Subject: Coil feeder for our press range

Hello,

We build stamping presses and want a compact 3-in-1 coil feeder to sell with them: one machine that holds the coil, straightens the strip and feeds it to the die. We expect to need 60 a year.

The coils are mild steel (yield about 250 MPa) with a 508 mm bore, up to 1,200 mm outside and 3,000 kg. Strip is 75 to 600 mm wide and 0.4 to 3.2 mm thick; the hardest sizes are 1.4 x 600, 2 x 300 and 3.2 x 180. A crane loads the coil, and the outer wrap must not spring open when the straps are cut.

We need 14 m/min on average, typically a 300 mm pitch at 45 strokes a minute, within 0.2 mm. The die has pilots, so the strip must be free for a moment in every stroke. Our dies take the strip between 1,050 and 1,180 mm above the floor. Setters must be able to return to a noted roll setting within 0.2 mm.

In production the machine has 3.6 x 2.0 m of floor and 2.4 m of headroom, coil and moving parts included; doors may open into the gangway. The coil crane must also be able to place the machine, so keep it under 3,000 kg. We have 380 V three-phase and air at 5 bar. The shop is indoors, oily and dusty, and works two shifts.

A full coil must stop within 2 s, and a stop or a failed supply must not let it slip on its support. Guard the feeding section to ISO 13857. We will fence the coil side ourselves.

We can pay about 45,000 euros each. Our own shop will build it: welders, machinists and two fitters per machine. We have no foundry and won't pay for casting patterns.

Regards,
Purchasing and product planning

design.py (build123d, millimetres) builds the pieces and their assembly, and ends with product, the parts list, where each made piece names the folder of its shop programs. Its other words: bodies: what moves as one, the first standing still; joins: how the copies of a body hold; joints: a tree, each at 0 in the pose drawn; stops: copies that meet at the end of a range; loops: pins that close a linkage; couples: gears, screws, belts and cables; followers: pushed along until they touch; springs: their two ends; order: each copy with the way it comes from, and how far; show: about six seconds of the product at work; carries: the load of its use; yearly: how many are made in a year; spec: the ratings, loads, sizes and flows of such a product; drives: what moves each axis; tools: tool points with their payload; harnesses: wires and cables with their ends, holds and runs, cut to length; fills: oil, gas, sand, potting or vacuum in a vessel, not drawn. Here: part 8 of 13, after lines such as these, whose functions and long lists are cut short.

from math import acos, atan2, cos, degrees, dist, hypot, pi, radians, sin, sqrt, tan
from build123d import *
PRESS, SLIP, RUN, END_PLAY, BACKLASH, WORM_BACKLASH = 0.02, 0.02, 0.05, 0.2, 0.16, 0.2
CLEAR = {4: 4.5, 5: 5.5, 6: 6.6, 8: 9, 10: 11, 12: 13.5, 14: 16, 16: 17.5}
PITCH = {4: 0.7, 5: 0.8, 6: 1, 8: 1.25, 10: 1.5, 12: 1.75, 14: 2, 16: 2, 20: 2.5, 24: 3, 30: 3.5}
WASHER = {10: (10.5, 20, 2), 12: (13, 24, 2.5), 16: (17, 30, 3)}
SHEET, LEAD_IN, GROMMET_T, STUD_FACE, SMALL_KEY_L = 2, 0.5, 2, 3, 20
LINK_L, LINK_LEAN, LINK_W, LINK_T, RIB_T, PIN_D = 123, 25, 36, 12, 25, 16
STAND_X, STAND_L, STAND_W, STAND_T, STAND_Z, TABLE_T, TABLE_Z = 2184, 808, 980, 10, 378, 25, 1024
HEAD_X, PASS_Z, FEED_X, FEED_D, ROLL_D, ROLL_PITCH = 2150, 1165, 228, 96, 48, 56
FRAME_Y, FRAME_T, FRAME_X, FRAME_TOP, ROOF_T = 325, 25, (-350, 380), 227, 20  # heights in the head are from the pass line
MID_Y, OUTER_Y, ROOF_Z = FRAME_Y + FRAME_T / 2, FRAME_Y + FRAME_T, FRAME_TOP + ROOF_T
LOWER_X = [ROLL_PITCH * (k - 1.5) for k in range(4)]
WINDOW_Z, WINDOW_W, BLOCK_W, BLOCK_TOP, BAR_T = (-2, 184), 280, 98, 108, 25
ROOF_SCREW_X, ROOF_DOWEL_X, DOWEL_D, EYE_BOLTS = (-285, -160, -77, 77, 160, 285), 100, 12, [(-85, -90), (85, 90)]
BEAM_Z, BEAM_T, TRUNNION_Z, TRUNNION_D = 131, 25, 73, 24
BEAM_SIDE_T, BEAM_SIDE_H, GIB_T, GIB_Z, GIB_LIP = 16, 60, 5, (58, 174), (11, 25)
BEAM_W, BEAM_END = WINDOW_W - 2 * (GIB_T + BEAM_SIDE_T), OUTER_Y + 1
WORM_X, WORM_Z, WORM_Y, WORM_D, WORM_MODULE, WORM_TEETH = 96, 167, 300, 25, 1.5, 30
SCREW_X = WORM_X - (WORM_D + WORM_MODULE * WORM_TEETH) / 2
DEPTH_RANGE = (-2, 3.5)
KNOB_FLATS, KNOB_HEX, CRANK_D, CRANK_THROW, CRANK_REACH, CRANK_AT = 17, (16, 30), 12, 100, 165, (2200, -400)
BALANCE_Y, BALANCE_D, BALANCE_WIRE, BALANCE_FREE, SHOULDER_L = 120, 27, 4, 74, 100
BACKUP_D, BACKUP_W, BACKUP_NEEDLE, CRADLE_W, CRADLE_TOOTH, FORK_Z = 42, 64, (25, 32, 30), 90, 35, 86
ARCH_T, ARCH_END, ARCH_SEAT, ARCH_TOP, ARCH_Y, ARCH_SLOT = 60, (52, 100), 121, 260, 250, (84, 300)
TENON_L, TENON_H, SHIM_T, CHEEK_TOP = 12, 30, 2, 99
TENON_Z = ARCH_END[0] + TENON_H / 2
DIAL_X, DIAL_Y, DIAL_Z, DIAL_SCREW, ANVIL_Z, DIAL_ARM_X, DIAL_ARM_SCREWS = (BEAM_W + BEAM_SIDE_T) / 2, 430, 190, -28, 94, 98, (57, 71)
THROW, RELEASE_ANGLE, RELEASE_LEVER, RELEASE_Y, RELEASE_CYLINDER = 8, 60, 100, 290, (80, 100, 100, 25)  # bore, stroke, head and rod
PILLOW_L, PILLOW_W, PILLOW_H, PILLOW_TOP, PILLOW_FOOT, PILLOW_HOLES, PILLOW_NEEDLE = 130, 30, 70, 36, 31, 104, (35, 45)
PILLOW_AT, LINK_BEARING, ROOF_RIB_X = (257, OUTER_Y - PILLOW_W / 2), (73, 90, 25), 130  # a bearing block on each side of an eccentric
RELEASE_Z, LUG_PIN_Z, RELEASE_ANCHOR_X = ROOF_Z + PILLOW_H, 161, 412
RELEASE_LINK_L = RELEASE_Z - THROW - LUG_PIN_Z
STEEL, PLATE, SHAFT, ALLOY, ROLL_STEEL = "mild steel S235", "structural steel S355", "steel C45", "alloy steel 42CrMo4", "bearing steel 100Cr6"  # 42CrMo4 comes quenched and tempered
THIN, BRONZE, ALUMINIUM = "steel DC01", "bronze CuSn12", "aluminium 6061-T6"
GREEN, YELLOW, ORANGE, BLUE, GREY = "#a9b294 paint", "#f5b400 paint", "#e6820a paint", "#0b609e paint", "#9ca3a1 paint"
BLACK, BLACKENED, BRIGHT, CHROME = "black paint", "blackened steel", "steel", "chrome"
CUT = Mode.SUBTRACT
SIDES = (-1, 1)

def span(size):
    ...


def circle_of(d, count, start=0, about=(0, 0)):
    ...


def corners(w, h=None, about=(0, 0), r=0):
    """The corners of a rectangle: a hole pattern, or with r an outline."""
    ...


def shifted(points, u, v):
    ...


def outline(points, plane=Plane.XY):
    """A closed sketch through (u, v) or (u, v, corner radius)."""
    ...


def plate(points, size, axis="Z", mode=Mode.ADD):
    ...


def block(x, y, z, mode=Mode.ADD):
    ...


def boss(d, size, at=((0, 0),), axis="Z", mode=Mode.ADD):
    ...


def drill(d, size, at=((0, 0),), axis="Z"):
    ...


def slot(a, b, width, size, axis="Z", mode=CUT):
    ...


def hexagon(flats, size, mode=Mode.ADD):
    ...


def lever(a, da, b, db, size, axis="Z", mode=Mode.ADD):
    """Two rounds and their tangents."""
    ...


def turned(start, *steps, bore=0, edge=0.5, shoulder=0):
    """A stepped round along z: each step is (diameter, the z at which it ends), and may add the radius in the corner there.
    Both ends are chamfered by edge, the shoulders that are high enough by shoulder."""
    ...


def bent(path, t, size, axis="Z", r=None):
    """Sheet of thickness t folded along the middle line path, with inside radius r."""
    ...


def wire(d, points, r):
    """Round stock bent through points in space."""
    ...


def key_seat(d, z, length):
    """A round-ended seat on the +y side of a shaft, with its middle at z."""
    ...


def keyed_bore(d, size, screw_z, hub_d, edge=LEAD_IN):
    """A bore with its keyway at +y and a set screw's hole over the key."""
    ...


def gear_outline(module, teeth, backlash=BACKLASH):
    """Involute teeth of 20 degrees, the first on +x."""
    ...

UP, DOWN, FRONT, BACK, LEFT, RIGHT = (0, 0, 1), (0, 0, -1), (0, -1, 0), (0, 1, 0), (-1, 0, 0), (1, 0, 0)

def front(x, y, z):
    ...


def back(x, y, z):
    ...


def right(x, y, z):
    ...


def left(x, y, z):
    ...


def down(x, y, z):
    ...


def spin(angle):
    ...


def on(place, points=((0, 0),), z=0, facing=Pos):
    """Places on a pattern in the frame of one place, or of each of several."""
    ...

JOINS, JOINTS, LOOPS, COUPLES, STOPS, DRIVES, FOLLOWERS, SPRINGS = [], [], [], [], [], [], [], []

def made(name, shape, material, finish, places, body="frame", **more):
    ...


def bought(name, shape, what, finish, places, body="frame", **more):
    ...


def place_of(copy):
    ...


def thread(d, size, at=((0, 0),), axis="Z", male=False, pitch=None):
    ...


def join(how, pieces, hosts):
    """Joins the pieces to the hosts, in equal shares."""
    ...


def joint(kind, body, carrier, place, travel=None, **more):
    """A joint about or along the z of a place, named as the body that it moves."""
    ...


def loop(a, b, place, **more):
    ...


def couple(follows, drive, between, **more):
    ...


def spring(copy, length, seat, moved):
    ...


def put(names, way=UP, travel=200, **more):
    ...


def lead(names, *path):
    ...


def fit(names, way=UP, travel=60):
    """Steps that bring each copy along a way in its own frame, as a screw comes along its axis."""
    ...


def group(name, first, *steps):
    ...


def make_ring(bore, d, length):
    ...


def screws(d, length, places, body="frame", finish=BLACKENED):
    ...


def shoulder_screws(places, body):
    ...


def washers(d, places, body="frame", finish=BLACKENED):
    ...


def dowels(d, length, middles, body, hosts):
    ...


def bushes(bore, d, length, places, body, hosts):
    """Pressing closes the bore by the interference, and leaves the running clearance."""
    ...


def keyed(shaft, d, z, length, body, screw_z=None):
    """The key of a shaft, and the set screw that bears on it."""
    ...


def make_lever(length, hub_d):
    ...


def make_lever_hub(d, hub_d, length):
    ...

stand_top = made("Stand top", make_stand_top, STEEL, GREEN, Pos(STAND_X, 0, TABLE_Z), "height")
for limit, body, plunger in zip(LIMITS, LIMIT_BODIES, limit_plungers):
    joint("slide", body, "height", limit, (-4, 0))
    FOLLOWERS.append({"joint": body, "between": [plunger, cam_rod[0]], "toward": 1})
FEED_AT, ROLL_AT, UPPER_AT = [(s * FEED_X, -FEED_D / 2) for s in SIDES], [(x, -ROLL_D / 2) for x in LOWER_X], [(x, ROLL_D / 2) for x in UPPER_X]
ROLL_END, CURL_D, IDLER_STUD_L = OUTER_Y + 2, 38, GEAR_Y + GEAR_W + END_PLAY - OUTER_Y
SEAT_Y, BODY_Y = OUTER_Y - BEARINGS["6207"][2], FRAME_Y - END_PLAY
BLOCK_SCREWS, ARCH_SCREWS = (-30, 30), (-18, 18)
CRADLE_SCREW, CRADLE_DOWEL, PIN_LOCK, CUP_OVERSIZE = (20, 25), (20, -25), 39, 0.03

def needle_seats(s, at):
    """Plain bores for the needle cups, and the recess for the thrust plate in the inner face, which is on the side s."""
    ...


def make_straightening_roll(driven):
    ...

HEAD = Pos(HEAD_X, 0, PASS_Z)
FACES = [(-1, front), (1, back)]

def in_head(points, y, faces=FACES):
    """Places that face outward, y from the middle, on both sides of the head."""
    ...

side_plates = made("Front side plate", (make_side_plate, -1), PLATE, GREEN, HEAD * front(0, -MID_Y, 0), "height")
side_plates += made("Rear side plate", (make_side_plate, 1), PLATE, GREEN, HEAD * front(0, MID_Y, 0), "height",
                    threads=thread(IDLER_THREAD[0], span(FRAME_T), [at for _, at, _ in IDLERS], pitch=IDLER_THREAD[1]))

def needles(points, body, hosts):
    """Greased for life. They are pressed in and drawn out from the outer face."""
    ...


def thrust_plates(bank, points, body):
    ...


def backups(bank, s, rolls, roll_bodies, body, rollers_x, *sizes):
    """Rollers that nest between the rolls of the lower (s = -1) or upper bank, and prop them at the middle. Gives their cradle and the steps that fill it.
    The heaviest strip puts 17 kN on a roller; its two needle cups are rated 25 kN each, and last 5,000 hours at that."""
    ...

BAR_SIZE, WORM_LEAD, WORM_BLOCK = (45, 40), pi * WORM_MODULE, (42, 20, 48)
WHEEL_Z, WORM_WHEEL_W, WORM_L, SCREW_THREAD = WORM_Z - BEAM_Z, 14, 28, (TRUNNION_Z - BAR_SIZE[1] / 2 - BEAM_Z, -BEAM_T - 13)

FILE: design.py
ADJUSTERS, WORM_BLOCKS = corners(2 * SCREW_X, 2 * WORM_Y), corners(2 * WORM_X, 2 * OUTER_Y - WORM_BLOCK[1])
BAR_TOP, BALANCERS = TRUNNION_Z + BAR_SIZE[1] / 2, corners(2 * SCREW_X, 2 * BALANCE_Y)
BALANCE_L = BAR_TOP + SHOULDER_L - WASHER[16][2] - BEAM_Z
WORM_BLOCK_SCREWS, WORM_BLOCK_SEAT = [(-14, 0), (14, 0)], 22
SEAT_SCREWS, SEAT_DOWELS, WAIST_W, WAIST_L = [(0, -15), (0, 15)], [(-22, 0), (22, 0)], ROLL_PITCH - BACKUP_D - 2, CRADLE_W + 10
RELEASE_SHAFT_D, LINK_SEAT, LINK_EYE, PILLOW_SEAT = 35 - SLIP / 2, LINK_BEARING[1] - 2 * PRESS, 126, PILLOW_NEEDLE[1] - CUP_OVERSIZE
WAIST_CUTS = [corners(40, WAIST_L, (SCREW_X - ROLL_PITCH + s * (WAIST_W / 2 + 20), 0), 8.5) for s in SIDES]
DIAL_ARM_T, DIAL_ARM_W, DIAL_ARM_PATH = 4, 24, [(-2, 48), (-2, ANVIL_Z - 2), (-92, ANVIL_Z - 2)]
GIB_SCREWS, CHEEK_SHOULDER = [(-GIB_LIP[1] / 2, s * 40) for s in SIDES], (BEAM_W / 2 - 7, GIB_Z[0] - 9)
ECCENTRIC_D, ECCENTRIC_W, RELEASE_KEYS = LINK_BEARING[0], 26, [(35, y, 40) for y in (-RELEASE_Y - 8, 8, RELEASE_Y + 8)]
ECCENTRIC_END = OUTER_Y - PILLOW_W - END_PLAY - RELEASE_Y  # the hubs locate the shaft between the outer blocks


def make_release_beam():
    with BuildPart() as p:
        block(BEAM_W, 2 * OUTER_Y, (-BEAM_T, 0))
        drill(24, (-BEAM_T, 0), ADJUSTERS)
        drill(CLEAR[16], (-BEAM_T, 0), BALANCERS)
        drill(6, (-BEAM_T, 0), [hole for at in WORM_BLOCKS for hole in shifted(WORM_BLOCK_SCREWS, *at)])
        for size in ((ARCH_T + 12, 2 * ARCH_Y + 12), (2 * LOWER_X[-1] + CRADLE_TOOTH + 11, CRADLE_W + 13)):
            plate(corners(*size, r=10), (-BEAM_T, 0), mode=CUT)  # for the arch and its cradle
    return p.part


def make_beam_side():
    """Welded along the beam; its tall ends carry the gibs, and are milled after welding"""
    low, high = GIB_Z
    side = [(220, BEAM_Z - BEAM_SIDE_H, 30), (285, low), (BEAM_END, low), (BEAM_END, high), (295, high), (250, BEAM_Z, 20)]
    with BuildPart() as p:
        plate(side + [(-y, *rest) for y, *rest in side[::-1]], BEAM_SIDE_T)
        for s in SIDES:
            drill(6, BEAM_SIDE_T, [(s * (FRAME_Y + y), (low + high) / 2 + z) for y, z in GIB_SCREWS])
            drill(8, (s * BEAM_END, s * (BEAM_END - 22)), [(DIAL_Z + DIAL_SCREW, 0)], "X")
    return p.part


def make_gib():
    """It slides in the window of a side plate, and its lip on the inner face"""
    lip, length = GIB_LIP
    with BuildPart() as p:
        plate([(0, -length), (lip, -length), (lip, -END_PLAY), (GIB_T, -END_PLAY), (GIB_T, FRAME_T), (0, FRAME_T)], GIB_Z[1] - GIB_Z[0])
        drill(CLEAR[6], (0, lip), GIB_SCREWS, "X")
    return p.part


def make_beam_lug():
    with BuildPart() as p:
        plate([(-22, BEAM_Z - LUG_PIN_Z), (22, BEAM_Z - LUG_PIN_Z), (22, 22, 21), (-22, 22, 21)], 16)
        drill(20, 16)
    return p.part


def make_carrier_cheek(s):
    side = [(WINDOW_W / 2 - 3, 2, 6), (WINDOW_W / 2 - 3, CHEEK_SHOULDER[1], 6), (*CHEEK_SHOULDER, 8.5), (CHEEK_SHOULDER[0], CHEEK_TOP, 6)]
    with BuildPart() as p:
        plate(side + [(-x, *rest) for x, *rest in side[::-1]], FRAME_T)
        needle_seats(s, UPPER_AT)
        drill(TRUNNION_D, FRAME_T, [(-SCREW_X, TRUNNION_Z)])
        slot((SCREW_X - 1, TRUNNION_Z), (SCREW_X + 1, TRUNNION_Z), TRUNNION_D, FRAME_T)
        plate(corners(ARCH_T + 18, TENON_H + SLIP, (0, TENON_Z - SLIP / 2), 8.5), (s * FRAME_T / 2, s * (FRAME_T / 2 - TENON_L - LEAD_IN)), mode=CUT)  # mortise for the arch
        drill(CLEAR[10], FRAME_T, [(x, TENON_Z) for x in ARCH_SCREWS])
        drill(DOWEL_D, FRAME_T, [(0, TENON_Z)])
        if s < 0:
            drill(6, FRAME_T, [(i * DIAL_ARM_X, z) for i in SIDES for z in DIAL_ARM_SCREWS])
    return p.part


def make_carrier_arch():
    """It ties the cheeks, and props the upper cradle with 220 kN/mm. Each tenon passes up to 21 kN and 600 N m to its cheek, with 70 MPa on its flanks"""
    (low, high), seat, end = ARCH_END, ARCH_SEAT + SHIM_T, FRAME_Y + TENON_L
    side = [(CRADLE_W / 2 + 10, seat, 15), (130, low), (end, low), (end, high), (ARCH_Y, high, 15), (ARCH_Y - 10, 145, 20), (80, ARCH_TOP, 40)]
    with BuildPart() as p:
        plate(side + [(-y, *rest) for y, *rest in side[::-1]], ARCH_T)
        for s in SIDES:
            block((s * FRAME_Y, s * end), (low + TENON_H, high), ARCH_T, CUT)
            drill(10, (s * end, s * (end - 36)), [(TENON_Z, x) for x in ARCH_SCREWS], "X")
            drill(DOWEL_D, (s * end, s * (end - 32)), [(TENON_Z, 0)], "X")
        for d, holes in ((8, SEAT_SCREWS), (6, SEAT_DOWELS)):
            drill(d, (seat, seat + 24), [(y, x) for x, y in holes], "Y")
    return p.part


def make_crown_shim():
    """Between arch and cradle. It is ground at assembly until the back-up rollers bow the idle upper rolls down by 0.04, which the strip then takes out"""
    with BuildPart() as p:
        plate(corners(ARCH_T, CRADLE_W, r=3), (0, SHIM_T))
        drill(CLEAR[8], (0, SHIM_T), SEAT_SCREWS)
        drill(CLEAR[6], (0, SHIM_T), SEAT_DOWELS)
    return p.part


def make_trunnion_bar():
    with BuildPart() as p:
        turned(-OUTER_Y, (TRUNNION_D - RUN, OUTER_Y))
        block(*BAR_SIZE, 2 * BODY_Y)
        for cut in WAIST_CUTS:  # it passes between two back-up rollers
            plate(cut, BAR_SIZE[1], "Y", CUT)
        for d, y in ((24, WORM_Y), (12, BALANCE_Y)):
            drill(d, BAR_SIZE[1], [(0, s * y) for s in SIDES], "Y")
    return p.part


def make_adjusting_screw():
    with BuildPart() as p:
        turned(SCREW_THREAD[0], (24, SCREW_THREAD[1]), (19.6, -BEAM_T - 8), (36, -BEAM_T), (20, 0.1), (18, WHEEL_Z + 7), edge=1.5)
        drill(6, 30, [(0, 12)], "Y")
    return p.part


def make_worm_wheel():
    twist, face = degrees(2 * WORM_WHEEL_W / WORM_D / WORM_TEETH), WHEEL_Z - WORM_WHEEL_W / 2
    teeth = (Pos(0, 0, face) * spin(-twist / 2) * gear_outline(WORM_MODULE, WORM_TEETH, WORM_BACKLASH)).face()
    with BuildPart() as p:
        turned(0.1, (36, WHEEL_Z))
        add(Solid.extrude_linear_with_rotation(teeth, (0, 0, face), (0, 0, WORM_WHEEL_W), twist))
        drill(18, (0, 60))
        drill(6, 40, [(0, 12)], "Y")
    return p.part


def make_worm():
    r, slope = WORM_D / 2, tan(radians(20))
    gap = [(r + depth, s * (WORM_LEAD / 4 + depth * slope)) for depth, s in ((-1.25 * WORM_MODULE, -1), (2, -1), (2, 1), (-1.25 * WORM_MODULE, 1))]
    with BuildPart() as groove:
        with BuildLine() as path:
            Helix(WORM_LEAD, WORM_LEAD, r)
        sweep(outline(gap, Plane.XZ), path.wire(), is_frenet=True)
    with BuildPart() as p:
        turned(-20, (21, -WORM_L / 2), (WORM_D + 2 * WORM_MODULE, WORM_L / 2), (21, 28), bore=14)
        for turn in range(-4, 4):
            add(Pos(0, 0, turn * WORM_LEAD) * groove.part, mode=CUT)
        drill(4, 30, [(0, 22)], "Y")
    return p.part


def make_worm_shaft():
    inside = OUTER_Y - WORM_BLOCK[1] - 0.1
    with BuildPart() as p:
        turned(-OUTER_Y - 20, (12 - RUN, -inside), (14, inside), (12 - RUN, OUTER_Y))
        drill(4, 30, [(0, s * (WORM_Y - 22)) for s in SIDES] + [(0, -OUTER_Y - 10)], "Y")
    return p.part


def make_worm_block():
    with BuildPart() as p:
        block(*WORM_BLOCK[:2], (0, WORM_BLOCK[2]))
        drill(12, WORM_BLOCK[1], [(0, WHEEL_Z)], "Y")
        drill(CLEAR[6], (0, WORM_BLOCK[2]), WORM_BLOCK_SCREWS)
        drill(11, (WORM_BLOCK_SEAT, WORM_BLOCK[2]), WORM_BLOCK_SCREWS)
    return p.part


def make_adjuster_knob():
    """Its hexagon takes the crank."""
    with BuildPart() as p:
        turned(1, (22, KNOB_HEX[0]), edge=1)
        hexagon(KNOB_FLATS, KNOB_HEX)
        drill(12, (0, 21))
        drill(4, 30, [(0, 10)], "Y")
    return p.part


def make_crank():
    """It reaches past the dials and out of the open door: 80 N on its handle turn an adjuster against the heaviest strip. It is kept in a hole of the table"""
    r = CRANK_D / 2
    with BuildPart() as p:
        wire((CRANK_D,), [(0, 0, 25 - CRANK_REACH), (0, 0, r), (-CRANK_THROW, 0, r), (-CRANK_THROW, 0, 40)], CRANK_D)
        turned(-CRANK_REACH, (24, 32 - CRANK_REACH), edge=1)
        hexagon(KNOB_FLATS + END_PLAY, (-CRANK_REACH, 14 - CRANK_REACH), CUT)
        boss(24, (25, 115), [(-CRANK_THROW, 0)])
    return p.part


def make_adjuster_plate():
    with BuildPart() as p:
        revolve(spin(35) * outline([(34, 0), (50, 0), (50, 1), (34, 1)], Plane.XZ), Axis.Z, 110)
    return p.part


def make_dial_bracket():
    """On the beam: the dial rises with the pilot release, and reads only the depth that is set."""
    length = DIAL_Y - BEAM_END - 10
    with BuildPart() as p:
        block(25, (DIAL_SCREW - 12, 10), (0, length))
        drill(CLEAR[8], (0, length), [(0, DIAL_SCREW)])
        drill(15, (25, length), [(0, DIAL_SCREW)])
        drill(6, (length - 16, length))
    return p.part


def make_dial():
    with BuildPart() as p:
        turned(-20, (6, -10), (52, 6), (56, 12))
        drill(50, (10, 12))
        with Locations((0, 0, 10)):
            with PolarLocations(22, 20):
                Box(4, 0.6, 0.6, mode=CUT)
        block((-20, 5), 1, (10, 11))
        boss(8, (-33, 34), axis="Y")
        drill(4.1, (-33, 20), axis="Y")
    return p.part


def make_dial_plunger():
    with BuildPart() as p:
        turned(0, (4, DIAL_Z - ANVIL_Z), edge=1.5)
    return p.part


def make_dial_arm():
    """Its foot stands on the cheek of the carrier; its cross head is the anvil of either dial."""
    reach = DIAL_ARM_PATH[-1][0]
    with BuildPart() as p:
        bent(DIAL_ARM_PATH, DIAL_ARM_T, DIAL_ARM_W, "X")
        plate(corners(2 * (DIAL_X - DIAL_ARM_X) + 16, DIAL_ARM_W, (0, reach + DIAL_ARM_W / 2), 4), (ANVIL_Z - DIAL_ARM_T, ANVIL_Z))
        drill(CLEAR[6], (-DIAL_ARM_T, 0), [(0, z) for z in DIAL_ARM_SCREWS], "Y")
    return p.part


def make_release_shaft():
    """The needles of the four blocks run on its skin of 60 HRC; the links bend it by 95 MPa"""
    with BuildPart() as p:
        turned(-ROLL_END, (RELEASE_SHAFT_D, ROLL_END), edge=1)
        for key in RELEASE_KEYS:
            key_seat(*key)
    return p.part

def make_eccentric():
    """The needles of the link run on its rim, which is induction hardened to 58 HRC and ground"""
    with BuildPart() as p:
        boss(ECCENTRIC_D, ECCENTRIC_W, [(0, -THROW)])
        boss(56, (0, ECCENTRIC_END))
        keyed_bore(35, (-ECCENTRIC_W / 2, ECCENTRIC_END), 21, 56)
    return p.part


def make_release_link():
    with BuildPart() as p:
        lever((0, 0), LINK_EYE, (0, -RELEASE_LINK_L), 46, 25)
        drill(LINK_SEAT, 25)
        drill(24, 25, [(0, -RELEASE_LINK_L)])
        drill(8, (0, LINK_EYE / 2), axis="Y")  # for a grease nipple
    return p.part


def make_bearing_block():
    """Each foot takes 7.5 kN of the pull with 25 MPa, and its screw is drawn up to 40 kN. The four blocks are bored as a set"""
    side = [(PILLOW_L / 2, -PILLOW_H), (PILLOW_L / 2, PILLOW_FOOT - PILLOW_H), (PILLOW_TOP, PILLOW_FOOT - PILLOW_H, 6.5), (PILLOW_TOP, PILLOW_TOP, 28)]
    with BuildPart() as p:
        plate(side + [(-x, *rest) for x, *rest in side[::-1]], PILLOW_W)
        drill(PILLOW_SEAT, PILLOW_W)
        drill(CLEAR[12], (-PILLOW_H, 0), circle_of(PILLOW_HOLES, 2), "Y")
        drill(8, (0, PILLOW_TOP), axis="Y")  # for a grease nipple
    return p.part


def make_release_anchor():
    foot = -PILLOW_H - RELEASE_LEVER * cos(radians(RELEASE_ANGLE / 2))
    with BuildPart() as p:
        plate([(-210, foot), (-60, foot), (45, -80, 30), (45, 18, 16), (-18, 18, 16), (-18, -70, 6), (-210, -120)], 20)
        drill(PIN_D, 20)
    return p.part


BEAM, ENDS = HEAD * Pos(0, 0, BEAM_Z), [(-1, "entry"), (1, "exit")]
beam = made("Release beam", make_release_beam, PLATE, GREEN, BEAM, "beam")
beam_sides = made("Beam side", make_beam_side, PLATE, GREEN, [HEAD * face(s * DIAL_X, 0, 0) for s, face in ((-1, left), (1, right))], "beam")
GIBS = [HEAD * Plane((i * (WINDOW_W / 2 - GIB_T), s * FRAME_Y, sum(GIB_Z) / 2), (i, 0, 0), (0, 0, i * s)).location for i in SIDES for s in SIDES]
gibs = made("Gib", make_gib, BRONZE, "bronze", GIBS, "beam")
gib_screws = screws(6, 20, [gib * right(GIB_LIP[0], y, z) for gib in GIBS for y, z in GIB_SCREWS], "beam")
beam_lugs = made("Beam lug", make_beam_lug, PLATE, GREEN, [HEAD * front(0, s * RELEASE_Y + i * 20.7, LUG_PIN_Z) for s in SIDES for i in SIDES], "beam")
lug_pins = dowels(20, 60, in_head([(0, LUG_PIN_Z)], RELEASE_Y), "beam", beam_lugs[::2])
cheeks = made("Front carrier cheek", (make_carrier_cheek, -1), PLATE, GREEN, HEAD * front(0, -MID_Y, 0), "carrier")
cheeks += made("Rear carrier cheek", (make_carrier_cheek, 1), PLATE, GREEN, HEAD * front(0, MID_Y, 0), "carrier")
arch = made("Carrier arch", make_carrier_arch, PLATE, GREEN, HEAD * right(0, 0, 0), "carrier")
arch_screws = screws(10, 40, in_head([(x, TENON_Z) for x in ARCH_SCREWS], OUTER_Y), "carrier")
arch_dowels = dowels(DOWEL_D, 40, in_head([(0, TENON_Z)], OUTER_Y - 20), "carrier", arch)
crown_shim = made("Crown shim", make_crown_shim, SHAFT, BRIGHT, on(HEAD, z=ARCH_SEAT), "carrier")
UPPER = [f"upper roll {k + 1}" for k in range(5)]
upper_rolls = made("Upper straightening roll", (make_straightening_roll, False), ROLL_STEEL, CHROME, in_head(UPPER_AT, 0, FACES[1:]), UPPER)
upper_needles, upper_thrust = needles(UPPER_AT, "carrier", cheeks), thrust_plates("Upper", UPPER_AT, "carrier")
upper_cradle, upper_cradle_steps = backups("upper", 1, upper_rolls, UPPER, "carrier", LOWER_X, LOWER_X[-1] + CRADLE_TOOTH / 2, ARCH_SEAT - BAR_T, ARCH_SEAT, 0, SEAT_SCREWS, SEAT_DOWELS)
upper_cradle_screws = screws(8, 40, on(HEAD, SEAT_SCREWS, ARCH_SEAT - BAR_T, down), "carrier")
upper_cradle_dowels = dowels(6, 40, on(HEAD, SEAT_DOWELS, ARCH_SEAT), "carrier", arch)
beam_bushes = bushes(20, 24, BEAM_T, on(BEAM, ADJUSTERS, -BEAM_T), "beam", beam)
join("weld", beam_lugs + beam_sides, beam)
join("press", lug_pins, beam_lugs[1::2])
RELEASE_LIFT = THROW * (1 - cos(radians(RELEASE_ANGLE))) + RELEASE_LINK_L - sqrt(RELEASE_LINK_L**2 - (THROW * sin(radians(RELEASE_ANGLE))) ** 2)
joint("slide", "beam", "height", BEAM, (0, RELEASE_LIFT))

trunnions, adjusting_screws, WORM_ORDER, DIAL_ORDER = [], [], [], []
for s, end in ENDS:
    depth, knob, shaft = f"{end} depth", f"{end} adjuster", HEAD * back(s * WORM_X, 0, WORM_Z)
    trunnions += made("Trunnion bar", make_trunnion_bar, ALLOY, BLACKENED, HEAD * dict(FACES)[s](s * SCREW_X, 0, TRUNNION_Z), depth,
                      threads=thread(24, span(BAR_SIZE[1]), [(0, -WORM_Y), (0, WORM_Y)], "Y"))
    worm_shaft = made("Worm shaft", make_worm_shaft, SHAFT, BRIGHT, shaft, knob)
    worm_places = [HEAD * face(s * WORM_X, i * WORM_Y, WORM_Z) * spin(90 + 90 * s * i) for i, face in ((-1, back), (1, front))]
    worms = made("Worm", make_worm, SHAFT, BRIGHT, worm_places, knob)
    knob_piece = made("Adjuster knob", make_adjuster_knob, SHAFT, CHROME, HEAD * front(s * WORM_X, -OUTER_Y, WORM_Z), knob)
    worm_pins = dowels(4, 20, on(worm_places, z=22, facing=back), knob, worms)
    knob_pin = dowels(4, 20, on(place_of(knob_piece[0]), z=10, facing=back), knob, knob_piece)
    worm_blocks = made("Worm block", make_worm_block, "cast iron", GREEN, on(BEAM, sorted(at for at in WORM_BLOCKS if at[0] * s > 0)), "beam")
    joint("hinge", knob, "beam", shaft, [360 * WORM_TEETH / PITCH[24] * v for v in sorted(s * v for v in DEPTH_RANGE)])
    joint("slide", depth, "beam", HEAD * Pos(s * SCREW_X, 0, TRUNNION_Z), DEPTH_RANGE)
    for i, side, worm in zip(SIDES, ("front", "rear"), worms):
        body, place = f"{end} {side} screw", BEAM * Pos(s * SCREW_X, i * WORM_Y, 0) * spin(90 - 90 * s)
        adjusting_screws += made("Adjusting screw", make_adjusting_screw, ALLOY, BRIGHT, place, body, threads=thread(24, SCREW_THREAD, male=True))
        wheel = made("Worm wheel", make_worm_wheel, BRONZE, "bronze", place, body)
        joint("hinge", body, "beam", place)
        couple(body, knob, wheel + [worm], ratio=-s / WORM_TEETH)
        couple(depth, body, [trunnions[-1], adjusting_screws[-1]], ratio=-PITCH[24] / 360)
        WORM_ORDER += put(wheel) + put(dowels(6, 40, on(place, z=12, facing=back), body, wheel), (0, i, 0), 40)
    WORM_ORDER += group(knob, worm_shaft, fit(worms, DOWN, 200), fit(worm_pins), put(worm_blocks[:1], FRONT), put(worm_blocks[1:], BACK), fit(knob_piece), fit(knob_pin))
    WORM_ORDER += lead([f"@{knob}"], (s * 1.8, 0, 0), (0, 0, 150)) + fit(screws(6, 35, on([place_of(name) for name in worm_blocks], WORM_BLOCK_SCREWS, WORM_BLOCK_SEAT), "beam"))

    # Four springs of 400 N lift the upper bank against the flanks that the strip loads, so that the screws have no play
    seats = on(BEAM, [at for at in BALANCERS if at[0] * s > 0])
    springs = made("Balance spring", (make_ring, BALANCE_D - 2 * BALANCE_WIRE, BALANCE_D, BALANCE_L), "spring steel", BLACKENED, seats, "beam")
    for copy in springs:
        spring(copy, BALANCE_L, "beam", depth)
    WORM_ORDER += fit(springs) + fit(washers(16, on(seats, z=BALANCE_L), depth, GREEN)) + fit(shoulder_screws(on(seats, z=BAR_TOP - BEAM_Z), depth), UP, 130)
    seat, what = HEAD * front(s * DIAL_X, -BEAM_END, DIAL_Z), "dial gauge 0 to 20 mm, with extension rod and M6 back stud"
    dial_arm = made("Dial arm", make_dial_arm, STEEL, "zinc steel", HEAD * Pos(s * DIAL_ARM_X, -OUTER_Y, 0), "carrier")
    dial = bought("Dial gauge", make_dial, what, "white plastic", on(seat, z=DIAL_Y - BEAM_END), "beam", grams=160, threads=thread(6, (-10, -20), male=True))
    dial += bought("Dial plunger", make_dial_plunger, what, CHROME, HEAD * Pos(s * DIAL_X, -DIAL_Y, ANVIL_Z), f"{end} dial", grams=10)
    joint("slide", f"{end} dial", "beam", place_of(dial[1]), (-9, 11))  # depth and tilt use -5 to 6.5
    FOLLOWERS.append({"joint": f"{end} dial", "between": dial[1:] + dial_arm, "toward": -1})
    arc = made("Adjuster plate", make_adjuster_plate, "aluminium 5052-H32", "aluminium", HEAD * front(s * WORM_X, -OUTER_Y, WORM_Z + 32), "height")
    join("glue", arc, side_plates[:1])
    DIAL_ORDER += put(dial_arm + arc, FRONT) + fit(screws(6, 12, in_head([(s * DIAL_ARM_X, z) for z in DIAL_ARM_SCREWS], OUTER_Y + DIAL_ARM_T, FACES[:1]), "carrier"))
    DIAL_ORDER += fit(made("Dial bracket", make_dial_bracket, STEEL, GREEN, seat, "beam")) + fit(screws(8, 40, seat * Pos(0, DIAL_SCREW, 25), "beam"), UP, 100) + put(dial, FRONT)

crank = bought("Adjusting crank", make_crank, f"crank wrench with hexagon socket {KNOB_FLATS}, throw {CRANK_THROW}", BLACKENED, Pos(*CRANK_AT, TABLE_Z), "height", material=SHAFT, grams=380)
join("rests", crank, stand_top)
joint("hinge", "carrier", "entry depth", HEAD * back(-SCREW_X, 0, TRUNNION_Z))
loop("carrier", "exit depth", HEAD * back(SCREW_X, 0, TRUNNION_Z), type="slot", along=list(RIGHT))
for body, roll in zip(UPPER, upper_rolls):
    joint("hinge", body, "carrier", place_of(roll))

RELEASE = HEAD * back(0, 0, RELEASE_Z)
ECCENTRICS, PILLOWS = ([place for y in at for place in in_head([(0, RELEASE_Z)], y)] for at in ([RELEASE_Y], PILLOW_AT))
release_shaft = made("Release shaft", make_release_shaft, ROLL_STEEL, BRIGHT, RELEASE, "release")
eccentrics = made("Eccentric", make_eccentric, SHAFT, BRIGHT, ECCENTRICS, "release")
release_hub = made("Release lever hub", (make_lever_hub, 35, 60, 56), STEEL, GREEN, RELEASE, "release")
release_lever = made("Release lever", (make_lever, RELEASE_LEVER, 60), STEEL, GREEN, RELEASE * spin(RELEASE_ANGLE / 2), "release")
release_keys = [keyed(RELEASE, *key, "release", key[1] + screw) for key, screw in zip(RELEASE_KEYS, (-13, 10, 13))]
release_links = made("Release link", make_release_link, PLATE, GREEN, on(ECCENTRICS, [(0, -THROW)]), "release links")
link_bushes = bought("Link bearing", (make_ring, ECCENTRIC_D + RUN, *LINK_BEARING[1:]), "needle roller bearing NK73/25, 73 x 90 x 25", BRIGHT, on(ECCENTRICS, [(0, -THROW)], -12.5), "release links", grams=300)
join("press", link_bushes, release_links)
link_bushes += bushes(20, 24, 25, on(ECCENTRICS, [(0, -THROW - RELEASE_LINK_L)], -12.5), "release links", release_links)
